We keep getting calls from small warehouses that ship a few dozen to a few hundred mixed pallets a day. Their loads are too heavy, too shaky or too odd in size for a turntable. I want a mobile pallet wrapping robot for our catalogue: it drives itself round a standing pallet and winds stretch film on. It has to take loads from 700 mm square and up to 1.9 m high, of any weight, with film starting within 100 mm of the floor. It uses ordinary 500 mm film rolls on 76 mm cores, up to 250 mm across and 18 kg. Film is what customers count every month, so it should stretch by up to 250% on the way.

They want 80 m/min. People walk through these halls, so touching someone has to stop it before it shoves, and the guards must keep to ISO 13857. One charge should last an 8-hour shift, say 200 pallets. Our service people carry 24 V spares, so stay on 24 V and recharge overnight from a 110 V, 60 Hz socket. One person must be able to move it between pallets, also with a dead battery, and a truck with 100 x 40 mm forks must be able to lift it. Keep it under 400 kg. It has to pass a 2.5 m door and a 1.5 m aisle, and park in 2 m of length. Floors are level concrete, indoors and dusty.

We'd build 250 a year, and parts and labour should stay under $7,000. We have a normal machine-building shop with welding, machining, sheet work, printing and painting. Outside we can get castings, forgings, extrusions, mouldings in plastic and rubber, formed plastics, gears, springs and circuit boards.

# The design

## What the load and the floor ask

The film pulls hardest at the top of a tall load. I allow 150 N. With the carriage up, the film's middle is 1.88 m high, so it can rock the machine with 150 × 1.88 = 282 N m. A stop pitches weight onto the front wheels. With an estimated 345 kg centred at most 150 mm ahead of the rear axle and 722 mm high, they carry up to 0.95 kN at rest and 2.1 kN when braking at 2.5 m/s².

A 2.5 m door leaves room for a fixed mast. At 2,235 mm it brings the film's upper edge to 2,122 mm, so nothing has to telescope.

## Following a load that nobody measures

| Choice | Taken | Alternative | Why it loses |
|---|---|---|---|
| Steering | front wheels turned by a sprung feeler wheel | scanner and steering motor | adds motor, gearbox, driver and scanner to a $7,000 machine |
| Drive | one transaxle with differential | two wheel motors | at 37 degrees of steering the wheels turn at 2.8 : 1, which two drivers would have to match to a free steering angle |
| Lift | toothed belt | 20 x 4 screw | needs 800 rpm for 3.2 m/min; over 1.9 m, simply supported at its ends, it whirls near 520 rpm |
| Carriage frame | aluminium | steel | heavier; each extra 10 kg, 400 mm behind the axle, costs 39 N m of stability |
| Cover | vacuum-formed ABS | injection-moulded | a tool almost 900 mm long for 250 a year |

The steering spring gives 6.2 N/mm × 98 mm × 78 mm = 47 N m with the wheels straight. An eye bolt adjusts it. At 37 degrees, where the arm meets its buffers, the machine turns about a point 695 mm from its centreline. The feeler's tread then runs 272 mm from that point, less than the 350 mm from the middle of a 700 mm load to its side.

## Driving without rearing up

| Axis | Needed | Available |
|---|---|---|
| Traction | 0.02 × 345 × 9.81 = 68 N rolling + 150 N film = 218 N | 2 × 22 N m / 0.1425 m = 309 N |
| Lift | (49 + 18 kg) × 9.81 = 657 N | 0.57 N m × 150 × 0.4 / 0.0382 m = 895 N |
| Each stretch roller | up to (220 N while stretching − 30 N leaving) × 35 mm = 6.7 N m | 8 N m |

The carriage hangs behind the axle, so the batteries stand as far forward as the kingpin allows. With an 18 kg roll I estimate the centre of mass 126 mm ahead of the axle. That holds 357 × 9.81 × 0.126 = 441 N m against the film's 282.

With the carriage up, the steered wheels lift at 9.81 × 126 / 722 = 1.7 m/s², and against the film's pull at (441 − 282) / (357 × 0.722) = 0.6 m/s². The motor's peak comes close to the first, and the brake exceeds it. Film pull and centre of mass are both estimates, and a tenth on each leaves (397 − 310) / (357 × 0.722) = 0.3 m/s². So with the carriage up the controller must never let the driver gather speed faster than that, a limit not in the model yet; reverse is limited to 18 m/min, and two heels behind the axle catch the machine at about 6.5 degrees. From the 30 m/min at which it takes corners, 80 m/min then needs (1.33² − 0.5²) / (2 × 0.3) = 2.5 m, more than a pallet's side.

## Stopping against a shin

The bumper slides back 175 mm on two rail guides. I allow 85 ms for the controls and 2.5 m/s² for the brake. From 42 m/min that takes 60 + 98 = 158 mm. The switches need an estimated 4 to 13 mm more to trip, which leaves 4 mm, too little to rely on until the stop is measured. With the carriage up, the brake also asks for 345 × 2.5 = 863 N from rear tyres that carry 1.27 kN, a grip of 0.68, which dusty concrete may not give. Until a test shows that grip, the safety relay, drawn with a limit of 42, must be set to 30 m/min: at 1.5 m/s² that takes 43 + 83 = 126 mm and a grip of 0.30. From 80 m/min it takes 469 mm. A bumper that deep would use up the parking length, so 80 m/min is released only in a fenced lane.

The feeler, the sides and the rear need pressure-sensitive edges in the emergency stop's loop, as the bumper's still lets the machine back off, into whoever stands behind it, each giving by its own stopping distance; the length and width they take have to be worked out. The model below has neither the edges nor the new batteries, and both must go in before its release.

Under the carriage hangs a loose plate that forbids lowering when something lifts it.

## Lifting the film

A trolley on four rollers runs in channel rails inside the mast. With the carriage's weight about 295 mm behind the belt that holds it and 225 mm between axles, each roller carries 657 × 295 / 225 / 2 = 431 N, light work for a 6202 bearing, rated at 3.7 kN static; the acetal roller's creep under a parked carriage has to be tested. At the mast's foot, film and carriage together bend with about 445 N m. On 92,000 mm³ that is under 5 MPa, where S235 yields at 235; how far the mast, open at its rear, twists has to be worked out.

The worm gear locks itself. If the belt parts, a sprung pawl drops into a rack with a 30 mm pitch, a catch still to be drop-tested with a full roll.

## Stretching the film

The film passes a slow roller and a fast one, each with its own motor. A speed ratio of up to 4 : 1 gives 300% stretch. The fast roller turns at 375 rpm, which is 82 m/min of film. A sprung dancer evens out the corners. The door swings a middle idler away from both rollers, so the film threads straight through.

## Materials and processes at 250 a year

| Pieces | Material | Process | What it asks of the shape |
|---|---|---|---|
| Chassis, steering box, trolley | S235 | laser, brake, saw; welded | flat plates, few bends |
| Mast | S235 | sawn channel, folded web | web in two lengths |
| Kingpin, front axle, roller stubs | S355 | turned | shoulders for the bearings |
| Tiller bar, feeler arm | S355 tube | bent | one section for both |
| Carriage frame | 5052 and 6061 aluminium | laser, brake | tabs for screws |
| Rear rims | A356 | sand-cast, then machined | cast with a solid web; spokes milled |
| Rear tyres, stretch sleeves | NR, NBR | vulcanised on | bare tube ends, on which the sleeves' mould closes |
| Bumper | spring steel, EPDM | rolled; moulded | legs parallel |
| Cover, lid, hood, panel housing | ABS | vacuum-formed, routed | 2.5 to 3 degrees of draft on the outer walls |
| Grip pod, latch case | ABS | injection-moulded | ribs replace small parts |
| Thumb pad, pulley guard | ASA | printed | flat top to print on |

Transaxle, worm drive, film motors, front wheels, feeler wheel, rail guides, safety relay and touchscreen are bought.

## Power and cables

Two 12 V, 110 Ah batteries in series hold 2,640 Wh. An 80 A fuse sits on the plus pole, and two contactors in series cut the drives. Carriage cables run in a drag chain inside the mast. Panel and lamp cables climb in a separate duct, away from the moving trolley. The tiller's 5 mm lead passes through the 10 mm bore of the kingpin, so steering only twists it.

## Building and servicing it

1. Weld the chassis; screw on the bumper, built on the bench, from below.
2. Clamp in the transaxle; fit wheels and steering; hook in the steering spring at full lock with its eye bolt run out, then draw it up.
3. Build the mast, thread the belt, then clamp it to the trolley.
4. Fit mast, control plate and batteries; lower the cover.
5. Hang the carriage by keyholes on two half-driven screws.
6. Fit panel, cap, tiller and feeler.

The lid lifts off by hand. Under it are the batteries, the control plate, the mains inlet and the brake-release knob.

## Check against the brief

| Target | Verdict |
|---|---|
| Loads from 700 mm square | geometry fits; corners to be tested |
| 1.9 m high | met, 2,122 mm |
| Film within 100 mm of the floor | met, 77 mm while driving |
| Any load weight | met for heavy loads; at full height a 700 mm square one tips below 282 / (9.81 × 0.35) = 82 kg, so light ones need less than the film's 150 N, to be tested |
| Roll 500 mm, 76 mm core, 250 mm, 18 kg | met for size and weight: 125 mm of radius in 135, and 18 kg in the lift's sum; the 75.9 mm plugs to be tried in real cores |
| 250% stretch | the drives reach 300%; the slow roller's grip to be tested, above all with a full roll, where the roll's brake holds back only 3.2 N m / 0.125 m = 26 N of the 30 that this grip needs: its nut must be set to 30 × 0.125 = 3.75 N m |
| 80 m/min | missed among people: 42, and 30 until the grip is shown; 80 in a fenced lane only, and with the carriage up not along a pallet's side. Will that do, or should we price a safety scanner? |
| Stops before it shoves | in front, 126 + 13 = 139 of the bumper's 175 mm at 30 m/min, and not shown at 42, to be tested on a dusty floor; missed at the feeler, the sides and the rear, which have no bumper |
| ISO 13857 | gaps drawn to it; to be probed |
| 8 hours, 200 pallets | missed for tall loads: 51 s of power each for a 131 s wrap, new batteries to be tested; at 30 m/min, 131 of the 144 s for each pallet go before any overlap |
| 24 V, overnight charge | met as drawn, 110 Ah / 15 A = 7.3 h plus the final taper; to be worked out again for the new batteries |
| Moved by one person | about 68 N to roll, and, with the wheels straight, 47 N m / 0.65 m = 72 N sideways at the lowered tiller, against the steering spring; both to be tested, with the gearbox drag |
| 100 x 40 mm forks | pockets met, 126 x 42 mm at the narrowest, with only 2 mm to spare in height; long forks meet the feeler's arm unless it is held forward, which a strap does |
| Under 400 kg | budget 326 kg with film, piece estimate 345, or 357 with a full roll; to be weighed with the edges and new batteries |
| 2.5 m door, 1.5 m aisle, 2 m parking | door met, 2,238 over the cap's screws; aisle and parking met as drawn, 1,293 with the feeler fully out and 1,753 mm, to be worked out again with the edges |
| $7,000 | not costed, which must be done before release; passive steering, one transaxle and formed covers serve it, the edges and the new batteries count against it |
| Level, dusty floors | rail guides sealed, safety switches inductive; lift belt and film gears to be run in dust |

The shift is missed for tall loads. At 700 W while wrapping, the batteries last 3.8 hours, or 68 s for each of 200 pallets, before the loss that lead-acid shows at this draw. A full trip up and down takes 58 s by itself, and with its laps at 30 m/min 131 s: for 200 pallets, 200 × 131 × 700 / 3,600,000 = 5.1 kWh. At 29 A lead-acid gives about three quarters of its rating, which leaves 51 s. Dearer lithium iron phosphate batteries, sized to a pallet's measured use, must replace it, with a charger to suit and ballast for the weight lost in front.

Time runs short as well: 200 pallets in 8 hours leave 144 s each. I estimate a lap round a 1.2 x 1.0 m pallet at 8 m. Climbing a film's width of 500 mm a lap, the trip takes 2 × 1.55 / 0.5 = 6.2 laps. With one more each at foot and top that is 131 s at 30 m/min, before any overlap or the way to the next pallet. At 42 m/min it is 94 s, so for tall loads the 200 hang on the grip test and on the overlap they need.

When a truck lifts the machine, the centre of mass lies close to the rear pocket's rear wall. The forks must pass right through and the roll should come off first. With a full roll it lies 145 − 126 = 19 mm behind that wall, so the machine must not slide along the forks. Two ratchet straps for 5 kN come in the box. One goes round the mast, just above the cover, and the truck's fork carriage, and holds the machine fully home; it could carry the whole weight, 357 × 9.81 = 3.5 kN. The other runs from the grip loop on the panel's side to the mast and holds the steering straight, which keeps the feeler 225 mm ahead of the front pocket. The steering spring pulls on it with 47 N m / 0.165 m = 285 N. Both straps come off before the machine drives.

design.py (build123d, millimetres) builds the pieces and their assembly, and ends with product, the parts list, where each made piece names the folder of its shop programs. Its other words: bodies: what moves as one, the first standing still; joins: how the copies of a body hold; joints: a tree, each at 0 in the pose drawn; stops: copies that meet at the end of a range; couples: gears, screws, belts and cables; rolls: how it runs on the floor; springs: their two ends; cables: drawn only; order: each copy with the way it comes from, and how far; show: about six seconds of the product at work; along: threaded on before the wire is fixed; bends: pressed aside as the other moves; carries: the load of its use; yearly: how many are made in a year; spec: the ratings, loads, sizes and flows of such a product; drives: what moves each axis; tools: tool points with their payload. Part 1 of 6:

FILE: design.py
"""Self-propelled pallet wrapping robot.

The origin lies on the floor under the rear axle. The robot drives toward -x;
its panel faces -y and the load stands at +y.
"""
import math
from functools import cache

from build123d import *


UP, DOWN, LEFT, RIGHT, FORE, AFT = (0, 0, 1), (0, 0, -1), (0, -1, 0), (0, 1, 0), (-1, 0, 0), (1, 0, 0)
SIDES = (-1, 1)
CUT, STANDING = Mode.SUBTRACT, (Align.CENTER, Align.CENTER, Align.MIN)

# ---- Standard sizes
PITCH = {3: 0.5, 4: 0.7, 5: 0.8, 6: 1, 8: 1.25, 10: 1.5, 12: 1.75, 20: 2.5}
CLEAR = {3: 3.4, 4: 4.5, 5: 5.5, 6: 6.6, 8: 9, 10: 11}
BEARINGS = {6001: (12, 28, 8), 6004: (20, 42, 12), 6202: (15, 35, 11), 6205: (25, 52, 15)}
SEAT_TIGHT, JOURNAL_TIGHT, PLASTIC_TIGHT = 0.02, 0.01, 0.08  # interference of a pressed bearing ring: N7, k5, and in acetal
KEY, KEY_L, LONG_KEY_L, KEY_SUNK, KEY_PROUD = 6, 20, 36, 3.5, 2.8  # DIN 6885 A
CLINCH, STANDOFF_D = {4: 5.4, 6: 8.7}, 4.2  # holes for self-clinching nuts and standoffs
COUNTERSINK, SUNK_HEAD = 13.6, 13.44  # ISO 10642 M6
JOURNAL, SLIP = 20, 0.04  # a bore of 20 H7, and the play of a shaft in it
END_WASHER = 2  # DIN 9021 M8
CLIP_GROOVE, CLIP_PLAY = 1.15, 0.2  # DIN 6799 9
BUTTON_HOLE, BUTTON_NOTCH = 22.3, (3.2, 24.1)  # IEC 60947-5-1
SENSOR_D, SENSOR_REACH, SENSOR_TAIL = 12, 47, 10  # M12 x 1 barrel
SMALL_PITCH, SMALL_L, SMALL_W, SMALL_H, SMALL_SEAT, SWITCH_GAP = 24, 34, 16, 14, 10, 2  # block switches; a safety switch opens once its flag is 4 away
RIB_DRAFT = 0.6

# ---- Chassis
HALF_WIDTH, CHASSIS_FRONT, CHASSIS_FOOT = 358, -385, 28
WALL_T, PAN_T, BULKHEAD_T = 8, 4, 5
DECK_Z, DECK_T = 205, 10
DECK_TOP = DECK_Z + DECK_T
INNER = HALF_WIDTH - WALL_T
NOSE = (-672, 290)
NOSE_RAIL_H = 35
FORK_W, FORK_H, FORK_T, FORK_L = 140, 50, 4, 636
FORK_X = (-435, -211)
FORK_TOP = DECK_TOP + FORK_H
WELL_Y, WELL_R = 282, 149
FRONT_WALL_X, FRONT_WALL_Y, REAR_WALL_X = -322, 255, 120
DECK_WINDOW, WINDOW_Y = (-304, -155), 205
CABLE_HOLE, WALL_LEAD = 24, (-38, -35)  # for a snap bush
DECK_LEADS = [(-105, -110), (-110, 140)]  # cable ways to the transaxle and to the switches
REAR_WALL_H, BEAM_X, BEAM_T, BEAM_H = 90, -24, 6, 70  # the beams under and ahead of the mast

# ---- Traction
WHEEL_R, WHEEL_W, WHEEL_Y = 142.5, 70, 290
RIM_R, WINDOW_R, SPOKES = 122.5, 109, 5
RIM_BACK, RIM_FACE, RIM_EDGES, WEB_BACK, HUB_BACK, HUB_FACE, CAP_D = 2, 68, (0.5, 2), 52, 6, 51, 46
TUBE_R, HANGER_Y, HANGER_T, SADDLE_X, SADDLE_H = 25, 245, 15, 40, 45
MOTOR_AT = (-115, -12)  # from the axle
HEEL_X, HEEL_Z = 190, 20  # the heels of the hangers meet the floor when the robot has reared by 6.5 degrees
RELEASE_Y, RELEASE_SEAT, RELEASE_D, RELEASE_L, RELEASE_SWING = -196, 60, 14, 215, 10  # the brake's hand release, whose knob stands under the lid

KINGPIN_X, LOCK = -580, 40
FRONT_R, FRONT_W, FRONT_Y, FRONT_HUB, TRAIL = 100, 50, 105, 44, 45
BOX_IN, CHEEK_T, BOX_Z, BOX_TOP_T, BOX_FRONT, BOX_REAR = 32, 6, 188, 12, -220, 85
BOX_OUT = BOX_IN + CHEEK_T
AXLE_D, KINGPIN_D, KINGPIN_FOOT, KINGPIN_FLATS = 30, 32, 150, 21
BOSS_H, BOSS_SPIGOT, BOSS_PCD, BOSS_FLANGE = 75, 64, 92, 10
STOP_R, STOP_D, STOP_L = 75, 16, 26
LEVER_Z, LEVER_T, LEVER_R, LEVER_ANGLE = DECK_Z + BOSS_H + 2, 12, 85, 178
# The lever's hub is an eccentric: from lock to lock its gap to the steering sensor runs from 1.3 to 5.8.
ECCENTRIC_R, ECCENTRIC_THROW, SENSOR_FACE, SENSOR_POST_Y, SENSOR_POST_W = 34, 3.5, -37.5, -62, 26
SPRING_ANGLE, SPRING_REACH, HOOK_H, HOOK_D = 64, 300, 27, 8
EYE_L, EYE_OUT, SPRING_POST = 60, 17, (40, 30, 4)  # the eye bolt DIN 444 M8, and the channel that it passes through

# ---- Tiller, about its pivot
PIVOT_X, PIVOT_Z, PIVOT_D, BUSH_D, TILLER_DROP = -205, 100, 12, 16, 60
BAR_W, BAR_H, BAR_T = 50, 25, 2
BAR_X, BAR_FOOT, BAR_KNEE, BAR_R, BAR_BEND, BAR_REACH = -37.5, 20, 340, 220, 55, 398
FOOT_T, FOOT_IN, FOOT_TOP, SPACER_PLAY = 4, 25.4, 103, 0.5  # with room for the tube's tolerance and the coat
FOOT_BOLTS, FOOT_FRONT_BOLT = [(BAR_X - 2, z) for z in (43, 91)], 69
# The spring rises from a low ear, so that it keeps its lever on the lowered tiller, and is nearly slack on the upright one.
FOOT_EAR, BOX_EAR, TAIL, EAR_PIN = (4, 32), (-50, 165), (34, 13), 8
LOOP_D, LOOP_R, LOOP_W, LOOP_AT = 22, 65, 165, (218, 383)
POD_FROM, POD_TO, POD_W, POD_H = 305, 420, 84, 24
POD_T, POD_DRAFT, POD_RIBS, POD_SEAT = 2.6, 1.5, (330, 392), 14
POD_SCREWS = [(x, s * y) for x, y in ((345, 31), (406, 30)) for s in SIDES]
POD_BUTTON_D, POD_BUTTON_Y, POD_WALL = 12, 11, 3

# ---- Feeler, along its arm
ARM_ROOT, ARM_ANGLE, ARM_Z = (-67.5, BOX_OUT), 110, 188.5
ARM_FROM, ARM_CRANK, ARM_RISE, ARM_TO, ARM_R = 110, (288, 392), 47, 695, 75
ARM_BOLTS, STUB_W, STUB_T, STUB_R, STUB_L = (135, 205), 45, 20, 2.5, 245
STUB_Y = (BAR_W - STUB_W) / 2 - BAR_T
# The spring swings the arm onto two buffers under the deck, which it meets 3 degrees before the stop pin ends the lock.
SOFT_LOCK, ARM_BUFFER_AT, ARM_BUFFER_PITCH, ARM_BUFFER_DROP, BUFFER_LUG_W, BUFFER_LUG_H = LOCK - 3, 235, 40, 20, 80, 35
ARM_TOP = ARM_Z + ARM_RISE + BAR_H / 2
ROD_AT, ROD_D, GUIDE_D, GUIDE_L = 665, 22, 32, 36
NOTCHES, NOTCH_PITCH, NOTCH_D, NOTCH_W = 6, 14, 16, 6.5
CASE_FROM, CASE_TO, CASE_W, CASE_Z, CASE_TOP = 480, 708, 62, 210, 268
CASE_SCREWS = [(ROD_AT, 1), (515, -1)]
CASE_T, CASE_DRAFT, CASE_RIBS = 3, 1, (570, 635)
LATCH_W, LATCH_T, LATCH_TAIL, LATCH_PULL, LATCH_SPRING, PAD_AT = 16, 6, 525, 4, 25, 545
FEELER_R, FEELER_W, FEELER_Z, FEELER_RIM, FEELER_HUB = 145, 98, 140, 76, 72
KNOB_Z = CASE_TOP + (NOTCHES - 1) * NOTCH_PITCH

# ---- Bumper
BUMPER_X, BUMPER_Z, BUMPER_R = -702, 93, 348
BAND_H, BAND_T, RIBS = 115, 22, 3
HOOP_R, HOOP_T, HOOP_H = BUMPER_R - BAND_T, 2.5, 105
# Each leg of the hoop rides on a profile rail guide of size 15 (DIN 645), as far back as the tiller's foot and the rear wheels let it.
BUMPER_GIVE, SLIDER_X, SLIDER_L, SLIDER_W, SLIDER_H, SLIDER_PITCH = 175, -365, 61, 34, 28, 26
TRACK_W, TRACK_STOP, TRACK_PITCH = 15, 7, 60
TRACK_X, TRACK_L = SLIDER_X + BUMPER_GIVE / 2, SLIDER_L + BUMPER_GIVE + 2 * TRACK_STOP
TRACK_SCREWS, SLIDER_SCREWS = [(k - 1.5) * TRACK_PITCH for k in range(4)], [(s * SLIDER_PITCH / 2, t * SLIDER_PITCH / 2) for s in SIDES for t in SIDES]
BRACKET_T, BRACKET_SPAN, BRACKET_TOE, BRACKET_FEET = 6, (-378, -222), 259, [(x, 271) for x in (-362, -238)]
BRACKET_OUT = HOOP_R - HOOP_T - SLIDER_H
TAB_X, TAB_R, TAB_GAP = -333, 4 * HOOP_T, 2  # the tabs at the hoop's ends, and their room to bracket and slider
RETURN_X, RETURN_H, RETURN_Z, PAN_REAR = -520, 12.5, 32, -150  # the spring lies so far under the middle, the switch as far over it
RETURN_Y = BRACKET_OUT + RETURN_H

# ---- Cover and lid. Rows: half width and top, every 60 along x.
COVER_FOOT, COVER_STEP, COVER_REAR, COVER_REAR_FOOT, COVER_T = 208, -495, 150, 240, 3.5
ARCH_R, DRAFT, SIDE_DRAFT = 154, 3, 2.5
ROW_FROM, ROW_STEP, ROW_BASE, ROW_FULLNESS = -760, 60, 190, 5
COVER_ROWS = [(282, 292), (301, 412), (317, 502), (331, 568), (342, 613), (350, 642), (356, 660), (360, 673), (362, 682),
              (363, 689), (363, 694), (363, 697), (363, 699), (363, 700), (363, 700), (363, 700), (363, 700)]
LID_ROWS = [(194, 348), (206, 452), (220, 529), (236, 587), (252, 628), (268, 657), (283, 677), (296, 691), (308, 701),
            (318, 707), (326, 711), (332, 713), (337, 714), (341, 714), (344, 714)]
NOSE_PLAN = [(-655, 400), (-708, 290), (-735, 195), (-740, 130), (-731, 72), (-724, 0)]
LEDGE_AT, LEDGE_SLOPE, LEDGE_L, LEDGE_W = (-672, 0, 404), 21.5, 723, 13
LID_FRONT_W, LID_REAR_W, LID_BOW, LID_T = 160, 236, 16, 3
RECESS_GROW, RECESS_R, LIP_R, LID_INSET = 2.5, 7, 15, 4  # the lid stands inside the fillet of its recess
GRIP_X, GRIP_SIZE = -75, (36, 140, 16)
POST_X, POST_T, LEDGE_SCREWS = -698, 4, [(22, -22), (22, 22)]
REAR_SCREW_Y, REAR_SCREW_Z, WIDE_WASHER = 205, 290, 2

# ---- Mast
HEIGHT, WRAP_HEIGHT = 2235, 2134
MAST_X, MAST_D, MAST_Y, MAST_T, MAST_FLANGE = 10, 180, 105, 3, 60
MAST_MID = MAST_X + MAST_D / 2
MAST_FOOT, MAST_TOP = DECK_TOP + 10, 2190
MAST_SCREWS = [(x, s * 130) for x in (25, 170) for s in SIDES]
CLIP_AT = (28, 727)
LOOM_AT, DUCT_W, DUCT_H, DUCT_T, DUCT_SPAN = (-84, 610), 50, 25, 2, (745, 2110)  # the looms of panel and cap enter the mast's front, and climb in a duct
RAIL_X, RAIL_W, RAIL_H = 152, 60, 30
HEAD_T, LUG_T, LUG_Y = 8, 10, 86
HEAD_SCREWS = [(x, s * LUG_Y) for x in (38, 90) for s in SIDES]
CAP_T, CAP_SLOTS, CAP_SLOT_H, CAP_SLOT_Z = 2, (145, 115), 16, 2217
CAP_POSTS, LAMP_X, LAMP_PITCH = [(130, s * 72) for s in SIDES], 152, 56
HEAD_TOP = MAST_TOP + HEAD_T

# ---- Lift
BELT_X, DRIVE_Z, IDLER_Z, PULLEY_R, PULLEY_TEETH, BELT_W, BELT_T = 68, 300, 2116, 37.5, 30, 25, 2.3
BELT_PITCH, BELT_TOOTH = 8, (5.2, 3.5)  # HTD 8M
SHAFT_D, GEARBOX_W, GEARBOX_SCREWS = 22, 85, [(x, s * 54) for x in (-4, 38) for s in SIDES]
YOKE_L, YOKE_W, YOKE_H, YOKE_T, YOKE_SCREWS, IDLER_W, IDLER_SHIM = 48, 50, 120, 5, (-13, 13), 36, 1
BUFFER_H, CHEEK_Y, TROLLEY_T = 40, 38, 8
ROLLER_Z, ROLLER_Y, ROLLER_D, ROLLER_W = (300, 525), 76, 53.2, 16
PAD_SHIM, PAD_PLAY = 1.5, 0.6  # shims are added or taken out to suit the gauge of the welded mast
CLAMP_Z, CLAMP_SCREWS, CLAMP_T, CLAMP_TEETH = 448, [(s * 24, t * 24) for s in SIDES for t in SIDES], 10, 12
PLUG_HOLE, BUFFER_X, LIMIT_AT, LIMIT_GAP = 36, 132, (170, -CHEEK_Y), 7  # the limit switches trip 3 before the buffers
# The drag chain hangs between the two runs of the belt, from the right wall of the mast to the trolley's left cheek.
CHAIN_X, CHAIN_W, CHAIN_H, LINK_L, LINK_EARS, CHAIN_ENDS = BELT_X, 36, 23, 30, (-24, 24), (1255, 447)
FEED_X, FEED_ENTRY, FEED_CLIPS, TROLLEY_LEAD = 34, 600, (727, 1150), (143, 488)
TROLLEY_X = BELT_X + PULLEY_R + BELT_T
HANG_SCREWS, KEYHOLE = [(s * 92, z) for z in (510, 335) for s in SIDES], 18
GUARD_X, GUARD_Y, GUARD_TOP, GUARD_T, GUARD_SCREWS = (24, 115), 22, 346, 2.5, [(126, s * 9) for s in SIDES]
# The fall catch, about the trolley's lower axle. The taut belt holds its finger back; when the belt breaks, it drops into the rack.
# It lies outside the right cheek, and its whole swing stays behind the drag chain.
PAWL_Y, PAWL_T, PAWL_PLAY, PAWL_SWING, PAWL_TOE, FINGER_D, PIN_HOOK = CHEEK_Y + TROLLEY_T / 2 + 2.2, 8, 2.5, 16, (26, -40), 10, 26
FINGER_AT, PAWL_ARM, PAWL_ANCHOR = (TROLLEY_X + FINGER_D / 2 - RAIL_X, 66), 20, (-38, -23)
PAWL_HOOK = CHEEK_Y + TROLLEY_T / 2 + PIN_HOOK
RACK_PITCH, RACK_TEETH, RACK_TOOTH = 30, 55, 7
FLANGE_D, FLANGE_BOSS, FLANGE_PCD, FLANGE_T, FLANGE_H, FLANGE_LIP = 86, 49.8, 68, 5, 15, 3

# ---- Panel
PANEL_Z, PANEL_W, PANEL_H, PANEL_D, PANEL_R, PANEL_T, PANEL_TILT = 1420, 152, 376, 69, 30, 2.5, 2.5
PANEL_GAP = 0.5  # between its rim and the mast
CHIN, FASCIA_W, FASCIA_SPAN, FASCIA_T = (-140, 24), 132, (-136, 175), 2
SCREEN_AT, SCREEN_W, SCREEN_H = 70, 86, 154
BUTTONS = {"stop": (0, -102), "red": (-44, -63), "green": (44, -63), "key": (0, -44)}
PANEL_SCREW_X, PANEL_SCREW_D, PANEL_BOLTS, PANEL_LEAD = 30, 20, [(-8, s * 150) for s in SIDES], (-58, 20)

# ---- Carriage, at the bottom of its stroke. It hangs behind the axle, so its frame is aluminium. Its plan: corners and their radii.
BACK_X, BACK_T, FLOOR_Z, PLATE_T, TOP_Z, TOP_T = 205, 4, 28, 8, 570, 8
FLOOR_TOP, TOP_TOP = FLOOR_Z + PLATE_T, TOP_Z + TOP_T
HOOD_PLAN = [(200, -162, 16), (400, -162, 20), (582, 50, 1500), (721, 330, 30), (200, 330, 16)]
HOOD_T, HOOD_FOOT, HOOD_POST = 2.5, TOP_Z, 55  # the door swings out under its foot
HOOD_POSTS = [(262, -72), (350, 272), (625, 250)]
BACK_SPAN, BACK_SCREWS, TAB_L, TAB_SCREW = (-130, 250), (-115, 55, 225), 36, 23
# With the door shut, the gaps round the stretch rollers keep to ISO 13857: 8 wide at 20 from them, 12 at 100, and 20 at 120.
BACK_RETURN, KEY_WINDOW, POST_LIP, LIP_TOP = 57, (35, 28, 20), 42, TOP_Z - 16
SIDE_T, SIDE_LAP, SIDE_KNEE, SIDE_END, SIDE_SCREW_Z = 1.5, 30, 572, (596, 272), (130, 475)  # the guard on the right side
GUSSET_Y = 54
FLOOR_WINDOWS = [((235, 350), (-36, 36)), ((270, 385), (85, 290)), ((455, 540), (175, 290))]
# The crush plate hangs loose under the carriage. Its switches open after 2 of its 7; the carriage has stopped 4.5 later (85 ms).
# It is 18 over the floor when parked. While the robot drives, the lift stays 25 over its buffers: the plate is then 15 higher than the chassis.
CRUSH_T, CRUSH_STUD, CRUSH_HANGERS, FLAG_D, FLAG_T = 3, 18, [(236, -92, -90), (572, 170, 0), (236, 296, 180)], 44, 1.5
CRUSH_Z, FLAG_H = FLOOR_TOP - CRUSH_STUD, SMALL_H + SWITCH_GAP
CRUSH_GIVE, LOWEST_WRAP = FLOOR_Z - CRUSH_Z - CRUSH_T, 25
POSTS, POST_W, POST_D, POST_SCREW, LOCK_POST = [(335.5, -155), (540, 323)], 36, 6, 9, 330.5
ROLL_AT, ROLL_D, FILM_W, CORE_D, CORE_L = (322, -297), 150, 492, 76.2, 500  # a 3 inch core
DRAG_T, PLUG_LIP, SPINDLE_D, SPINDLE_H, PLUG_H = 3, 9, 25, 400, 40
MANDREL_D, MANDREL_TIGHT, MANDREL_SEAT, UPPER_PLUG_H, BRAKE_L, BRAKE_WASHER, BRAKE_RELIEF = 32, 0.2, 10, 30, 32, 3, 4  # the roll's brake
GRIP_RING, GRIP_GROOVE = (70, 3.5, 20), 5  # the O-ring that grips the core
CORE_Z = FLOOR_TOP + DRAG_T + PLUG_LIP
STROKE = WRAP_HEIGHT - CORE_Z - 508  # with the widest roll
TROLLEY_Z = (MAST_FOOT + BUFFER_H, MAST_TOP - BUFFER_H - STROKE)
ENTRY_AT, EXIT_AT, IDLER_D, IDLER_L, COLLAR, SWING_T = (299, -130), (605, 238), 36, 512, 5, 3
# Door and dancer are located at their lower studs alone, between the stud's head and a ring; the upper studs leave room for the welded frame's tolerance.
END_PLAY, PIVOT_PLAY, IDLER_TAP = 2, 0.3, 16
STUD_L = 2 * COLLAR + SWING_T + PIVOT_PLAY
HINGE_AT, DOOR_ANGLE, DOOR_OPEN, DOOR_SPAN, DOOR_BACK = (390, -100), 56, 80, (-27, 306), -30
# The locks stand close to the door's flanges, which take the pull of the film
DOOR_EDGE, LOCK_X, LOCK_Z, LOCK_HOLE, LOCK_L, CAM_T = -3, 280, (72, 532), (22.5, 20.1), 18, 4  # for quarter-turn locks
DOOR_IDLER, DOOR_STOPS, DOOR_SWITCH = (148, 72), (285, 55), (275, 7)  # from the hinge
STRETCH_AT, STRETCH_D, STRETCH_L = [(100, 35), (220, 35)], 70, 512  # from the hinge
STRETCH_TUBE, STRETCH_WALL, STRETCH_BARE, STRETCH_SHAFT, STUB_SEAT, STUB_TIGHT = 60, 3, 3, 25, (55, 16), 0.08
MODULE, GEAR_TEETH, FILM_TEETH, FILM_CENTRES, MOTOR_WAYS = 2, (42, 48), (28, 32), 175, (160, 152)
DRIVE_HUB, DRIVE_FACE, FILM_BELT_W, MOTOR_PILOT, MOTOR_PCD, MOTOR_SET = 20, 16, 25, 50, 65, 4
DANCER_AT, DANCER_R, DANCER_W, DANCER_SWING, DANCER_ANCHOR = (420, 280), 70, 44, 30, (283, 244)
# The dancer's hub is an eccentric: over the swing its gap to the dancer sensor runs from 3.8 to 1.2.
DANCER_HUB_R, DANCER_THROW, GAUGE_GAP, GAUGE_W = 28, 5, 2.5, 12
EYE_AT, BLOCK_AT, TOP_LEADS = (350, 315), (258, 78), [(258, 0), (258, 262)]
FILM_DRIVER, DRIVER_AT = (74, 56, 30), (263, 182)

# ---- Batteries and control gear
# The batteries stand as far forward as the kingpin lets them, to load the steered wheels.
BATTERY, BATTERY_X, POLE_Y, POLE_H, TRAY_T = (175, 330, 220), (-437.5, -262.5), 125, 12, 3
STRAP_T, STRAP_W, STRAP_Y, STRAP_FOOT = 3, 30, 70, 25
TRAY_TOP = FORK_TOP + TRAY_T
STRAP_X = (BATTERY_X[0] - BATTERY[0] / 2 - 17, BATTERY_X[1] + BATTERY[0] / 2 + 17)
STRAP_SCREWS = [(x, s * STRAP_Y) for x in STRAP_X for s in SIDES]
# The control plate stands across, behind the batteries, and faces the hatch. On it, x runs toward the robot's left and y is the height.
CONTROL_T, CONTROL_W, CONTROL_LIP, CONTROL_SPAN = 2, 410, 20, (262, 575)
CONTROL_FEET = [(x, DECK_TOP + BEAM_H - 10) for x in (-130, 0, 130)]
BOARD_AT, BOARD_W, BOARD_H, STANDOFF = (-10, 445), 190, 100, 10
BOARD_HOLES = [(k * (BOARD_W / 2 - 6), s * (BOARD_H / 2 - 6)) for k in (-1, 0, 1) for s in SIDES]
# Units on the control plate: middle, length, height, depth.
UNITS = {"Battery isolator": ((155, 529), 50, 60, 40), "Fuse block": ((20, 545), 140, 44, 34), "Contactor": ((150, 468), 62, 50, 56),
         "Traction driver": ((105, 340), 146, 80, 38), "Safety relay": ((-45, 335), 70, 90, 45), "Motor driver": ((-150, 345), 60, 90, 30)}
EAR, MAST_BLOCK, CONTACTOR_STEP = 9, (-150, 520), 56  # the second contactor stands under the first
# Sockets on the control board, from its middle.
SOCKETS = {"supply": (-79, -38), "relay outputs": (-65, -38), "relay inputs": (-38, -38), "bottom limit": (-13, -38), "left bumper": (16, -38), "right bumper": (36, -38),
           "contactor 1": (58, -38), "contactor 2": (74, -38),
           "drivers": (-76, 38), "carriage": (-48, 38), "charger": (-16, 38), "panel": (22, 38), "cap": (46, 38), "tiller": (61, 38), "steering": (75, 38)}
# The charger stands upright, with its inlet under the lid.
CHARGER_AT, CHARGER_SIZE, CHARGER_SCREWS = (FORK_X[1], 184, 390), (100, 200, 70), [(s * 58, t * 45) for s in SIDES for t in SIDES]
EARTH_AT = (55, -112)


# ======================================================================== Drawing aids
def at(x, y, z, way=UP, x_dir=None):
    """A place whose z axis points along way."""
    return Location(Plane((x, y, z), x_dir=x_dir or (AFT if abs(way[0]) < 0.9 else RIGHT), z_dir=way))


def polar(r, angle, about=(0, 0)):
    return about[0] + r * math.cos(math.radians(angle)), about[1] + r * math.sin(math.radians(angle))


def ring(pcd, count, start=45, about=(0, 0)):
    return [polar(pcd / 2, start + k * 360 / count, about) for k in range(count)]


def tan(angle):
    return math.tan(math.radians(angle))


def point(place, *local):
    return tuple((place * Pos(*local)).position)


def corner(before, here, after, r):
    """Start, middle and end of the arc of radius r that rounds a corner."""
    u, v = (before - here).normalized(), (after - here).normalized()
    half = math.radians(u.get_angle(v)) / 2
    return here + u * (r / math.tan(half)), here + (u + v).normalized() * (r / math.sin(half) - r), here + v * (r / math.tan(half))


def line(*points, closed=False):
    """A wire through points (x, y) or (x, y, corner radius)."""
    spots = [Vector(*p[:2]) for p in points]
    runs = [corner(spots[k - 1], spots[k], spots[(k + 1) % len(spots)], p[2]) if len(p) > 2 and p[2] else (spots[k],) for k, p in enumerate(points)]
    edges = []
    for k, run in enumerate(runs):
        if len(run) == 3:
            edges.append(Edge.make_three_point_arc(*run))
        following = runs[(k + 1) % len(runs)][0]
        if (closed or k < len(runs) - 1) and (following - run[-1]).length > 1e-6:
            edges.append(Edge.make_line(run[-1], following))
    return Wire(edges)


def outline(*points):
    """The face inside such a wire, looking up."""
    area = sum(a[0] * b[1] - a[1] * b[0] for a, b in zip(points, points[1:] + points[:1]))
    return Face(line(*(points if area > 0 else points[::-1]), closed=True))


def both_sides(*half):
    """The corners of one side, and their mirror image about x."""
    return [*half, *((p[0], -p[1], *p[2:]) for p in half[::-1] if p[1])]


def inset(points, by):
    """The corners of a convex, anticlockwise outline, moved inward."""
    spots, out = [Vector(*p[:2]) for p in points], []
    for k, p in enumerate(points):
        u, v = (spots[k - 1] - spots[k]).normalized(), (spots[(k + 1) % len(spots)] - spots[k]).normalized()
        moved = spots[k] + (u + v).normalized() * (by / math.sin(math.radians(u.get_angle(v)) / 2))
        out.append((moved.X, moved.Y, p[2] - by))
    return out


def folded(t, r, *points):
    """The section of a sheet t thick whose middle runs through points; bends have the inside radius r, or their own."""
    spots, sides = [Vector(*p[:2]) for p in points], ([], [])
    ways = [(b - a).normalized() for a, b in zip(spots, spots[1:])]
    for k, here in enumerate(spots):
        a, b = ways[max(k - 1, 0)], ways[min(k, len(ways) - 1)]
        across = Vector(-(a.Y + b.Y), a.X + b.X) / (1 + a.dot(b))
        for side, sign in zip(sides, SIDES):
            p, inside = here + across * (sign * t / 2), points[k][2] if len(points[k]) > 2 else r
            side.append((p.X, p.Y, 0 if k in (0, len(ways)) else inside + t * (a.cross(b).Z * sign < 0)))
    return outline(*sides[0], *sides[1][::-1])


def box_tube(w, h, wall, r):
    with BuildSketch() as section:
        RectangleRounded(w, h, r)
        if r > wall:
            RectangleRounded(w - 2 * wall, h - 2 * wall, r - wall, mode=CUT)
        else:
            Rectangle(w - 2 * wall, h - 2 * wall, mode=CUT)
    return section.sketch


def channel(w, h, wall):
    return outline((-w / 2, 0), (w / 2, 0), (w / 2, h), (w / 2 - wall, h), (w / 2 - wall, wall), (wall - w / 2, wall), (wall - w / 2, h), (-w / 2, h))


def arc_slot(r, start, end, width, pin, about=(0, 0)):
    """A slot along an arc in which a pin meets the ends at the angles start and end."""
    play = math.degrees((width - pin) / 2 / r)
    a, b = start + play, end - play
    with BuildSketch() as slot:
        SlotArc(Edge.make_three_point_arc(*(polar(r, k, about) for k in (a, (a + b) / 2, b))), width)
    return slot.sketch


def turn(*points, mode=Mode.ADD):
    """Feature: revolves the profile (radius, z) about z."""
    revolve(Plane.XZ * outline(*points), Axis.Z, mode=mode)


def shaft(*steps, edge=0.5):
    """The profile of a solid shaft from steps (diameter, from z, to z), with a lead-in at both ends."""
    points = [p for d, low, high in steps for p in ((d / 2, low), (d / 2, high))]
    (r0, z0), (r1, z1) = points[0], points[-1]
    return [(0, z0), (r0 - edge, z0), (r0, z0 + edge), *points[1:-1], (r1, z1 - edge), (r1 - edge, z1), (0, z1)]


def holes(points, d, mode=CUT):
    """Sketch feature: a circle at each point."""
    with Locations(*points):
        Circle(d / 2, mode=mode)


def window(u, v, r):
    """Sketch feature: an opening between the limits u and v, with round corners."""
    with Locations((sum(u) / 2, sum(v) / 2)):
        RectangleRounded(u[1] - u[0], v[1] - v[0], r, mode=CUT)


def bore(d, depth, *places, mode=CUT):
    """Feature: a round hole from each place, down its z axis."""
    with Locations(*places):
        Cylinder(d / 2, depth, align=(Align.CENTER, Align.CENTER, Align.MAX), mode=mode)


def tap(d, depth, *places):
    """Feature: a blind thread, drilled three pitches deeper."""
    core, floor = (d - PITCH[d]) / 2, -depth - 3 * PITCH[d]
    hole = Solid.revolve(Plane.XZ * outline((0, 0), (d / 2, 0), (d / 2, -depth), (core, -depth), (core, floor), (0, floor - core * tan(31))), 360, Axis.Z)
    with Locations(*places):
        add(hole, mode=CUT)


def key_seat(d, z, length=KEY_L):
    """Feature: the seat of a key on the +x side of a shaft."""
    with BuildSketch(Plane.YZ.offset(d / 2 - KEY_SUNK)) as seat:
        with Locations((0, z)):
            SlotOverall(length, KEY, rotation=90)
    extrude(seat.sketch, KEY, mode=CUT)


def keyway(d, low, high):
    """Feature: the keyway on the +x side of a bore."""
    with Locations((0, 0, low)):
        Box(d / 2 + KEY_PROUD, KEY, high - low, align=(Align.MIN, Align.CENTER, Align.MIN), mode=CUT)


def block(x, y, z, mode=Mode.ADD):
    """Feature: a box between the limits x, y and z."""
    with Locations((min(x), min(y), min(z))):
        Box(abs(x[1] - x[0]), abs(y[1] - y[0]), abs(z[1] - z[0]), align=Align.MIN, mode=mode)


def rib(x, y, root, tip):
    """Feature: a moulded rib between the limits x and y, which thins from its root down to its tip."""
    with BuildSketch(Plane((sum(x) / 2, sum(y) / 2, root), x_dir=AFT, z_dir=DOWN)) as section:
        Rectangle(abs(x[1] - x[0]), abs(y[1] - y[0]))
    extrude(section.sketch, root - tip, taper=RIB_DRAFT)


def tube_notch(x, foot, top, length):
    """Feature: the drafted notch by which a moulding sits over the 50 x 25 tube."""
    half = BAR_W / 2 + 0.1
    flare = half + (top - foot) * tan(RIB_DRAFT)
    extrude(Plane.YZ.offset(x) * outline((-flare, foot), (flare, foot), (half, top), (-half, top)), length, mode=CUT)


def thread(d, start, end, male=False, pitch=None):
    return {"male": male, "d": d, "pitch": pitch or PITCH[d], "from": list(start), "to": list(end)}


# ======================================================================== Frames of the links
STEER = Pos(KINGPIN_X, 0, 0)
TILLER = STEER * Pos(PIVOT_X, 0, PIVOT_Z)
KNEE_END = polar(BAR_R, 180 - BAR_BEND, (BAR_X + BAR_R, BAR_KNEE))
GRIP = TILLER * Pos(KNEE_END[0], 0, KNEE_END[1]) * Rot(0, BAR_BEND - 90, 0)
ARM = STEER * Pos(*ARM_ROOT) * Rot(0, 0, ARM_ANGLE)
ROD = ARM * Pos(ROD_AT, 0, 0)
BUFFER_LUG = STEER * Rot(0, 0, -SOFT_LOCK) * STEER.inverse() * ARM * at(ARM_BUFFER_AT, -BAR_W / 2 - BUFFER_H, DECK_Z, RIGHT, FORE)
ARM_BUFFERS = [(s * ARM_BUFFER_PITCH / 2, -ARM_BUFFER_DROP) for s in SIDES]
LEVER = STEER * Pos(0, 0, LEVER_Z) * Rot(0, 0, LEVER_ANGLE)
ANCHOR = Pos(*polar(SPRING_REACH, SPRING_ANGLE, point(LEVER, LEVER_R)), LEVER_Z + LEVER_T + HOOK_H) * Rot(0, 0, SPRING_ANGLE)
STEERING_SENSOR = at(KINGPIN_X, SENSOR_FACE - SENSOR_REACH, LEVER_Z + LEVER_T / 2, LEFT)
RELEASE = Pos(MOTOR_AT[0], RELEASE_Y, WHEEL_R + MOTOR_AT[1])
CONTROL = at(BEAM_X - CONTROL_T, 0, 0, FORE, LEFT)
LEDGE = Pos(*LEDGE_AT) * Rot(0, -LEDGE_SLOPE, 0)
REAR_FACE = Pos(COVER_REAR, 0, COVER_FOOT) * Rot(0, -DRAFT, 0)
PANEL = at(MAST_MID, -MAST_Y, PANEL_Z, LEFT)
FACE = Pos(0, 0, PANEL_D) * Rot(-PANEL_TILT, 0, 0)
DOOR = Pos(*HINGE_AT) * Rot(0, 0, DOOR_ANGLE)
DANCER = Pos(*DANCER_AT) * Rot(0, 0, -90)
PAWL = at(RAIL_X, 0, ROLLER_Z[0], LEFT)
CHARGER = at(*CHARGER_AT, RIGHT, FORE)
ROLLERS = [point(DOOR, *p)[:2] for p in STRETCH_AT]
MOTORS = [polar(r, way, p) for r, way, p in zip((MODULE * sum(GEAR_TEETH) / 2, FILM_CENTRES), MOTOR_WAYS, ROLLERS)]
POST_PLACES = [Pos(*POSTS[0]), DOOR * Pos(LOCK_POST, DOOR_BACK), Pos(*POSTS[1]) * Rot(0, 0, 180)]
STOP_PLACES = [point(DOOR, DOOR_STOPS[0], DOOR_EDGE + STOP_D / 2)[:2], point(DOOR * Rot(0, 0, -DOOR_OPEN), DOOR_STOPS[1], DOOR_BACK - STOP_D / 2)[:2]]
TOP_SCREWS = [(BACK_X + TAB_SCREW, y) for y in BACK_SCREWS] + [point(p, s * POST_SCREW, TAB_SCREW)[:2] for p in POST_PLACES for s in SIDES]
SMALL_PLACES = [DOOR * Pos(*DOOR_SWITCH), Pos(*EYE_AT), DANCER * Rot(0, 0, DANCER_SWING / 2) * Pos(DANCER_THROW, DANCER_HUB_R + GAUGE_GAP + GAUGE_W / 2)]
# The side guard's screws, on the outer faces of carriage wall and right post.
SIDE_SEATS = [*(at(BACK_X, BACK_SPAN[1] - SIDE_LAP / 2, z, FORE) for z in SIDE_SCREW_Z), *(POST_PLACES[2] * at((POST_W + POST_LIP) / 2, 0, z, LEFT) for z in SIDE_SCREW_Z)]
HANGERS = [Pos(x, y) * Rot(0, 0, angle) for x, y, angle in CRUSH_HANGERS]
CRUSH_SWITCHES = [p * Pos(0, SMALL_W + 1, FLOOR_TOP) for p in HANGERS]
DRIVER = Pos(*DRIVER_AT, TOP_TOP) * Rot(0, 0, 90)
DRIVE_FOOT = TOP_TOP + FLANGE_T - FLANGE_LIP
DRIVE_TOP = DRIVE_FOOT + DRIVE_HUB + DRIVE_FACE
SWING_Z = (FLOOR_TOP + COLLAR, TOP_Z - COLLAR - END_PLAY)
SPINDLE_L = SWING_Z[1] - SWING_Z[0] - 2 * SWING_T
SPACER_H = (TOP_Z - FLOOR_TOP - SPINDLE_L) / 2
MID_Z, SWING_MID = (FLOOR_TOP + TOP_Z) / 2, sum(SWING_Z) / 2


def on_pawl(x, y, out):
    """A place in the plane of the fall catch, so far out from the trolley's middle, and looking outward."""
    return PAWL * at(x, y, -out, DOWN)


def ears(middle, length):
    """The two screws of a unit."""
    return [(middle[0] + s * (length / 2 + EAR), middle[1]) for s in SIDES]


def block_screws(middle):
    """The two screws of a terminal block."""
    return [(middle[0], middle[1] + s * 42) for s in SIDES]


def small_screws(*places):
    """The screws of block switches, as they lie in the plan."""
    return [point(p, s * SMALL_PITCH / 2)[:2] for p in places for s in SIDES]


UNIT_SCREWS = [p for unit in UNITS.values() for p in ears(*unit[:2])] + [(x, y - CONTACTOR_STEP) for x, y in ears(*UNITS["Contactor"][:2])] + block_screws(MAST_BLOCK)
TERMINAL_SCREWS = block_screws(BLOCK_AT) + [point(DRIVER, *p)[:2] for p in ears((0, 0), FILM_DRIVER[0])]


# ======================================================================== Chassis
def make_deck():
    fork_rear = FORK_X[1] + FORK_W / 2
    with BuildPart() as deck:
        with BuildSketch():
            add(outline(*both_sides((-700, 190, 40), (*NOSE, 6), (CHASSIS_FRONT, INNER), (fork_rear, INNER), (fork_rear, WELL_Y, 6),
                                    (REAR_WALL_X + BULKHEAD_T, WELL_Y), (REAR_WALL_X + BULKHEAD_T, 160, 10), (MAST_X + MAST_D + 5, 160, 10))))
            holes([(KINGPIN_X, 0)], BOSS_SPIGOT + 0.4)
            holes(ring(BOSS_PCD, 4, about=(KINGPIN_X, 0)), 8)
            add(arc_slot(STOP_R, 180 - LOCK, 180 + LOCK, STOP_D + 2, STOP_D, (KINGPIN_X, 0)), mode=CUT)
            holes(MAST_SCREWS, 10)
            holes(DECK_LEADS, PLUG_HOLE)
            window(DECK_WINDOW, (-WINDOW_Y, WINDOW_Y), 25)
            holes([LIMIT_AT], 28)
            swing = (DECK_TOP - RELEASE.position.Z) * tan(RELEASE_SWING)
            with Locations((MOTOR_AT[0], RELEASE_Y - swing / 2)):
                SlotCenterToCenter(swing, RELEASE_D + 6, rotation=90, mode=CUT)
        extrude(amount=DECK_T)
    return deck.part


def make_side_plate():
    with BuildPart() as plate:
        with BuildSketch(Plane.XZ):
            add(outline((CHASSIS_FRONT, CHASSIS_FOOT), (-90, CHASSIS_FOOT), (-90, 110), (-100, 240), (-100, FORK_TOP),
                        (FORK_X[1] + FORK_W / 2 - 6, FORK_TOP), (FORK_X[1] + FORK_W / 2 - 6, DECK_TOP + FORK_T, 4), (FORK_X[1] - FORK_W / 2 + FORK_T, DECK_TOP + FORK_T, 4),
                        (FORK_X[1] - FORK_W / 2 + FORK_T, FORK_TOP), (FORK_X[0] + FORK_W / 2 - FORK_T, FORK_TOP), (FORK_X[0] + FORK_W / 2 - FORK_T, DECK_TOP, 4), (CHASSIS_FRONT, DECK_TOP)))
            holes([(0, WHEEL_R)], 2 * WELL_R)
        extrude(amount=WALL_T / 2, both=True)
    return plate.part


def make_nose_rail():
    """On the left only: on the right the feeler arm swings here."""
    with BuildPart() as rail:
        with BuildSketch(Plane.XZ):
            add(outline((2, 0), (2, -NOSE_RAIL_H), (math.dist(NOSE, (CHASSIS_FRONT, INNER)) - 2, -NOSE_RAIL_H), (math.dist(NOSE, (CHASSIS_FRONT, INNER)) - 2, 0)))
        extrude(amount=-WALL_T)
    return rail.part


def make_floor_pan():
    with BuildPart() as pan:
        with BuildSketch():
            add(outline(*both_sides((FRONT_WALL_X, FRONT_WALL_Y + 1, 6), (CHASSIS_FRONT, FRONT_WALL_Y + 1, 6), (CHASSIS_FRONT, INNER), (PAN_REAR, INNER), (PAN_REAR, 252, 6), (-195, 252, 6))))
            holes(both_sides(*BRACKET_FEET), CLEAR[8])
        extrude(amount=PAN_T)
    return pan.part


def make_front_wall():
    with BuildPart() as wall:
        with BuildSketch(Plane.YZ):
            Rectangle(2 * FRONT_WALL_Y, DECK_Z - CHASSIS_FOOT - PAN_T, align=(Align.CENTER, Align.MAX))
        extrude(amount=BULKHEAD_T)
    return wall.part


def make_rear_wall():
    with BuildPart() as wall:
        with BuildSketch(Plane.YZ):
            add(outline((-WELL_Y, 0), (-WELL_Y, -REAR_WALL_H, 10), (WELL_Y, -REAR_WALL_H, 10), (WELL_Y, 0)))
            holes([WALL_LEAD], CABLE_HOLE)
        extrude(amount=BULKHEAD_T)
    return wall.part


def make_cross_beam():
    """Stiffens the deck where the mast's front screws pull on it, and carries the control plate.."""
    with BuildPart() as beam:
        with BuildSketch(Plane.YZ):
            add(outline((-HANGER_Y - 15, 0), (HANGER_Y + 15, 0), (HANGER_Y + 15, 15, 6), (160, BEAM_H, 20), (-160, BEAM_H, 20), (-HANGER_Y - 15, 15, 6)))
            holes([(y, z - DECK_TOP) for y, z in CONTROL_FEET], 6)
        extrude(amount=BEAM_T)
    return beam.part


def make_front_fork_tube():
    with BuildPart() as tube:
        extrude(Plane.XZ * box_tube(FORK_W, FORK_H, FORK_T, 2 * FORK_T), FORK_L / 2, both=True)
    return tube.part


def make_rear_fork_tube():
    with BuildPart() as tube:
        add(make_front_fork_tube())
        bore(14, FORK_T, *(at(x - FORK_X[1], y, FORK_H / 2) for x, y in STRAP_SCREWS[2:]))
    return tube.part


def make_battery_tray():
    side, (front, rear) = BATTERY[1] / 2 + 5, STRAP_X
    inner, outer = STRAP_Y - STRAP_W / 2 - 2, STRAP_Y + STRAP_W / 2 + 2
    with BuildPart() as tray:
        extrude(Plane.YZ.offset(front - 14) * folded(TRAY_T, TRAY_T, (-side, 30), (-side, TRAY_T / 2), (side, TRAY_T / 2), (side, 30)), rear - front + 28)
        with BuildSketch():
            add(outline(*both_sides((front + 13, inner - 12, 6), (front - 14, inner, 6), (front - 14, outer, 6), (front + 13, outer + 20, 6), (front + 13, side + 5),
                                    (rear - 13, side + 5), (rear - 13, outer + 20, 6), (rear + 14, outer, 6))))
        extrude(amount=30, mode=Mode.INTERSECT)
        bore(CLINCH[6], TRAY_T, *(at(*p, TRAY_T) for p in STRAP_SCREWS))
        bore(125, TRAY_T, *(at(x, s * 75, TRAY_T) for x in BATTERY_X for s in SIDES))
    return tray.part


def make_charger_plate():
    foot = FORK_TOP - CHARGER_AT[2]
    with BuildPart() as plate:
        with BuildSketch():
            add(outline((-68, foot), (68, foot), (68, 60, 8), (-68, 60, 8)))
            window((-40, 40), (-90, 35), 10)
            holes([*CHARGER_SCREWS, EARTH_AT], 4)
        extrude(amount=-POST_T)
    return plate.part


def make_battery_strap():
    front, rear = BATTERY_X[0] - (BATTERY[0] + STRAP_T + 5) / 2, BATTERY_X[1] + (BATTERY[0] + STRAP_T + 5) / 2
    low, high = STRAP_T / 2, BATTERY[2] + STRAP_T / 2
    with BuildPart() as strap:
        extrude(Plane.XZ * folded(STRAP_T, 2.5, (front - STRAP_FOOT, low), (front, low), (front, high), (rear, high), (rear, low), (rear + STRAP_FOOT, low)), STRAP_W / 2, both=True)
        bore(CLEAR[6], STRAP_T, *(at(x, 0, STRAP_T) for x in STRAP_X))
    return strap.part


def make_control_plate():
    side, half, (foot, top) = (CONTROL_W - CONTROL_T) / 2, CONTROL_T / 2, CONTROL_SPAN
    with BuildPart() as plate:
        extrude(Plane.XZ.offset(-top) * folded(CONTROL_T, CONTROL_T, (-side, CONTROL_LIP), (-side, -half), (side, -half), (side, CONTROL_LIP)), top - foot)
        bore(CLEAR[6], CONTROL_T, *(at(*p, 0) for p in CONTROL_FEET))
        bore(CLINCH[4], CONTROL_T, *(at(*p, 0) for p in UNIT_SCREWS))
        bore(STANDOFF_D, CONTROL_T, *(at(BOARD_AT[0] + x, BOARD_AT[1] + y, 0) for x, y in BOARD_HOLES))
    return plate.part


def make_control_board():
    with BuildPart() as board:
        with BuildSketch():
            Rectangle(BOARD_W, BOARD_H)
            holes(BOARD_HOLES, 3.2)
        extrude(amount=1.6)
    return board.part


def make_cover_post():
    x = POST_X + POST_T / 2
    tip = point(LEDGE, 35, 0, -COVER_T - POST_T / 2)[::2]
    with BuildPart() as post:
        extrude(Plane.XZ * folded(POST_T, POST_T, (x, DECK_TOP), (x, tip[1] - (tip[0] - x) * tan(LEDGE_SLOPE)), tip), 36, both=True)
        bore(CLINCH[6], POST_T + 1, *(LEDGE * Pos(*p, 0.5 - COVER_T) for p in LEDGE_SCREWS))
    return post.part


def make_cover_bracket():
    tip = point(REAR_FACE, -COVER_T - POST_T / 2, 0, REAR_SCREW_Z - COVER_FOOT + 16)[::2]
    z = DECK_TOP + POST_T / 2
    with BuildPart() as bracket:
        extrude(Plane.XZ * folded(POST_T, POST_T, (85, z), (tip[0] + (tip[1] - z) * tan(DRAFT), z), tip), 20, both=True)
        bore(CLINCH[6], POST_T + 1, REAR_FACE * at(0.5 - COVER_T, 0, REAR_SCREW_Z - COVER_FOOT, AFT))
    return bracket.part


# ======================================================================== Traction
def make_axle_hanger():
    """Runs from the front wall to the rear wall: the two are the chassis' beams past the wheel wells. Its heel catches the robot if it rears.."""
    front, top, under, foot = FRONT_WALL_X + BULKHEAD_T, DECK_Z - WHEEL_R, DECK_Z - REAR_WALL_H - 1 - WHEEL_R, HEEL_Z - WHEEL_R
    with BuildPart() as hanger:
        with BuildSketch(Plane.XZ):
            add(outline((front, top), (front, top - 30), (-140, 1, 200), (72, 1, 8), (82, -36, 40), (HEEL_X - 34, foot, 25), (HEEL_X, foot, 10), (HEEL_X, foot + 18, 10),
                        (REAR_WALL_X, under), (REAR_WALL_X, top)))
            Circle(TUBE_R, mode=CUT)
        extrude(amount=HANGER_T / 2, both=True)
        tap(8, 18, *(at(s * SADDLE_X, 0, 1, DOWN) for s in SIDES))
    return hanger.part


def make_axle_saddle():
    with BuildPart() as saddle:
        with BuildSketch(Plane.XZ):
            add(outline((-54, -1), (54, -1), (54, -SADDLE_H, 4), (-54, -SADDLE_H, 4)))
            Circle(TUBE_R, mode=CUT)
        extrude(amount=HANGER_T / 2, both=True)
        bore(CLEAR[8], SADDLE_H, *(at(s * SADDLE_X, 0, 0) for s in SIDES))
    return saddle.part


def make_release_rod():
    """Lengthens the brake's release lever through the deck.."""
    with BuildPart() as rod:
        turn(*shaft((RELEASE_D, 0, RELEASE_L)))
        tap(8, 18, at(0, 0, RELEASE_L), at(0, 0, 0, DOWN))
    return rod.part

# The back of the rim stays as cast: hub, web and barrel.
RIM_BACK_PROFILE = [(29, HUB_BACK), (31.5, WEB_BACK, 4), (114, WEB_BACK, 4), (116.5, RIM_BACK)]
RIM_SEAT = [(RIM_R - RIM_EDGES[0], RIM_BACK), (RIM_R, RIM_BACK + RIM_EDGES[0]), (RIM_R, RIM_FACE - RIM_EDGES[1]), (RIM_R - RIM_EDGES[1], RIM_FACE)]


def rim_windows():
    """The two kinds of window in the spoke pattern: between two spokes, and in the fork of one."""
    shapes = []
    for angle, corners in ((90 + 180 / SPOKES, both_sides((38, 17, 14), (76, 24, 50), (118, 12))), (90, both_sides((56, 0, 3.5), (84, 19, 60), (112, 60), (130, 60)))):
        with BuildSketch() as opening:
            add(outline(*corners))
            Circle(WINDOW_R, mode=Mode.INTERSECT)
            fillet([v for v in opening.vertices() if abs(v.center().length - WINDOW_R) < 0.01 and abs(v.Y) > 1], 3.5)
        shapes.append(opening.face().rotate(Axis.Z, angle))
    return shapes


SPOKE_FLUTE = (42, 18, 4, 2)  # middle, length, width, depth


def turned_rim():
    with BuildPart() as rim:
        turn((JOURNAL / 2, HUB_BACK + 0.5), (JOURNAL / 2 + 0.5, HUB_BACK), *RIM_BACK_PROFILE, *RIM_SEAT,
             (CAP_D / 2 + 0.5, RIM_FACE), (CAP_D / 2, RIM_FACE - 0.5), (CAP_D / 2, HUB_FACE), (JOURNAL / 2, HUB_FACE))
    return rim.part


def make_rear_rim():
    middle, length, width, depth = SPOKE_FLUTE
    with BuildPart() as rim:
        add(turned_rim())
        for opening in rim_windows():
            for k in range(SPOKES):
                extrude(Pos(0, 0, RIM_FACE) * opening.rotate(Axis.Z, k * 360 / SPOKES), WEB_BACK - RIM_FACE - 1, dir=UP, mode=CUT)
        with BuildSketch(Plane.XY.offset(RIM_FACE)):
            with PolarLocations(middle, SPOKES, 90):
                SlotOverall(length, width)
        extrude(amount=-depth, mode=CUT)
        keyway(JOURNAL, HUB_BACK, HUB_FACE)
    return rim.part


def make_rear_tyre():
    """Vulcanised onto the rim."""
    with BuildPart() as tyre:
        turn((RIM_R, 0), (WHEEL_R, 0, 10), (WHEEL_R, WHEEL_W, 10), (RIM_R, WHEEL_W))
    return tyre.part


def make_hub_cap():
    r = (CAP_D + 0.09) / 2
    with BuildPart() as cap:
        turn((0, -2), (r - 4, -2), (r - 4, -9), (r - 0.5, -9), (r, -8.5), (r, 0), (r + 2, 0), (r + 2, 1.5), (r - 7, 5), (0, 5))
    return cap.part


# ======================================================================== Steering
TAIL_STOP = polar(TAIL[1] + STOP_D / 2, TILLER_DROP, polar(TAIL[0], TILLER_DROP - 90, (PIVOT_X, PIVOT_Z)))


def make_steering_cheek():
    with BuildPart() as cheek:
        with BuildSketch(Plane.XZ):
            add(outline((BOX_FRONT + 4, BOX_Z), (BOX_FRONT + 4, 135, 10), (PIVOT_X - 24, 118, 10), (PIVOT_X - 24, 72, 18), (TRAIL + 15, 62, 20), (BOX_REAR, 90, 20), (BOX_REAR, BOX_Z)))
            holes([(TRAIL, FRONT_R)], AXLE_D + 0.2)
            holes([(PIVOT_X, PIVOT_Z)], PIVOT_D + 0.1)
            holes([TAIL_STOP, BOX_EAR], STOP_D + 0.2)
        extrude(amount=CHEEK_T / 2, both=True)
    return cheek.part


def make_steering_top():
    with BuildPart() as top:
        with BuildSketch():
            add(outline(*both_sides((BOX_FRONT, BOX_OUT), (BOX_REAR, BOX_OUT))))
            holes([(0, 0)], KINGPIN_D + 0.2)
            holes([(-STOP_R, 0)], STOP_D + 0.2)
        extrude(amount=BOX_TOP_T)
    return top.part


def round_bar(d, length):
    with BuildPart() as bar:
        Cylinder(d / 2, length, align=STANDING)
    return bar.part


def make_stop_pin():
    return round_bar(STOP_D, STOP_L)


def make_cross_bar():  # one stops the tiller, one takes its spring
    return round_bar(STOP_D, 2 * BOX_OUT)


def make_ear_pin():
    return round_bar(EAR_PIN, 2 * (FOOT_IN + FOOT_T - 1))


def make_kingpin_plate():
    with BuildPart() as plate:
        with BuildSketch():
            Rectangle(56, 2 * BOX_IN)
            holes([(0, 0)], KINGPIN_D + 0.2)
        extrude(amount=WALL_T)
    return plate.part


KINGPIN_THREAD = (LEVER_Z + LEVER_T + 4.5, LEVER_Z + LEVER_T + 30)


def make_kingpin():  # hollow for the tiller's lead
    seat_top = LEVER_Z + LEVER_T - 0.5
    with BuildPart() as pin:
        turn(*shaft((KINGPIN_D, KINGPIN_FOOT - 4, DECK_Z), (BEARINGS[6205][0], DECK_Z, seat_top), (16.4, seat_top, KINGPIN_THREAD[0]), (20, *KINGPIN_THREAD), edge=1.5))
        bore(10, 200, at(0, 0, KINGPIN_THREAD[1]))
        for s in SIDES:
            block((-15, 15), (s * KINGPIN_FLATS / 2, s * 15), (LEVER_Z - 1, seat_top), mode=CUT)
    return pin.part


def make_kingpin_boss():
    r, width = (BEARINGS[6205][1] - SEAT_TIGHT) / 2, BEARINGS[6205][2]
    with BuildPart() as boss:
        turn((r + 0.5, 0), (BOSS_SPIGOT / 2 - 1, 0), (BOSS_SPIGOT / 2, 1), (BOSS_SPIGOT / 2, DECK_T), (55, DECK_T), (55, DECK_T + BOSS_FLANGE), (34, DECK_T + BOSS_FLANGE),
             (34, BOSS_H - 1), (33, BOSS_H), (r + 0.5, BOSS_H), (r, BOSS_H - 0.5), (r, BOSS_H - width), (r - 3, BOSS_H - width), (r - 3, width), (r, width), (r, 0.5))
        bore(CLEAR[8], BOSS_FLANGE, *(at(*p, DECK_T + BOSS_FLANGE) for p in ring(BOSS_PCD, 4)))
    return boss.part


def make_steering_lever():
    with BuildPart() as lever:
        with BuildSketch():
            add(outline(*both_sides((0, 25), (LEVER_R + 13, 12, 10))))
            holes([(ECCENTRIC_THROW, 0)], 2 * ECCENTRIC_R, Mode.ADD)
            with BuildSketch(mode=CUT):
                Circle(BEARINGS[6205][0] / 2 + 0.1)
                Rectangle(30, KINGPIN_FLATS + 0.2, mode=Mode.INTERSECT)
            holes([(LEVER_R, 0)], HOOK_D)
        extrude(amount=LEVER_T)
    return lever.part


def make_sensor_post():  # for the steering sensor
    height, half = STEERING_SENSOR.position.Z - DECK_TOP, SENSOR_POST_W / 2
    with BuildPart() as post:
        with BuildSketch(Plane.XZ):
            add(outline((-half, 0), (half, 0), (half, height + half, 6), (-half, height + half, 6)))
            holes([(0, height)], SENSOR_D)
        extrude(amount=WALL_T)
    return post.part


def make_buffer_lug():  # for the feeler arm's buffers
    half = BUFFER_LUG_W / 2
    with BuildPart() as lug:
        with BuildSketch():
            add(outline((-half, 0), (-half, -BUFFER_LUG_H, 6), (half, -BUFFER_LUG_H, 6), (half, 0)))
            holes(ARM_BUFFERS, 8)
        extrude(amount=-WALL_T)
    return lug.part


def hook_groove(body, groove, height, width):
    """The steps of a pin with a groove for a spring's hook."""
    return (body, 0, height - width / 2), (groove, height - width / 2, height + width / 2), (body, height + width / 2, height + 6)


def make_spring_post():
    """The nuts on its eye bolt take up the steering spring, and set the feeler's pressure.."""
    height = ANCHOR.position.Z - DECK_TOP
    with BuildPart() as post:
        extrude(channel(*SPRING_POST), height + 14)
        bore(CLEAR[8], SPRING_POST[2], at(0, 0, height, LEFT))
    return post.part


def spring_pin(height):
    with BuildPart() as pin:
        turn(*shaft((HOOK_D - 0.2, -FORK_T, 0), *hook_groove(14, HOOK_D, height, 6), edge=0.8))
    return pin.part


def make_spring_pin():  # for the steering spring
    return spring_pin(HOOK_H)


def make_bumper_pin():
    return spring_pin(RETURN_H)


def make_hook_pin():  # for the springs of dancer and fall catch
    with BuildPart() as pin:
        turn(*shaft((6, -12, -1.5), (4.6, -1.5, 0), *hook_groove(10, 8.5, PIN_HOOK, 5), edge=0.6))
        for s in SIDES:
            block((-6, 6), (s * 4, s * 6), (PIN_HOOK + 2.5, PIN_HOOK + 6), mode=CUT)
    return pin.part


def coil(outer, wire, length):
    with BuildPart() as spring:
        turn((outer / 2 - wire, 0), (outer / 2, 0), (outer / 2, length), (outer / 2 - wire, length))
    return spring.part


def between(a, b, short_a, short_b):
    """The ends of a spring hooked on two pins."""
    way = (Vector(b) - Vector(a)).normalized()
    return tuple(Vector(a) + way * short_a), tuple(Vector(b) - way * short_b)


def along(ends):
    return at(*ends[0], tuple((Vector(ends[1]) - Vector(ends[0])).normalized()))
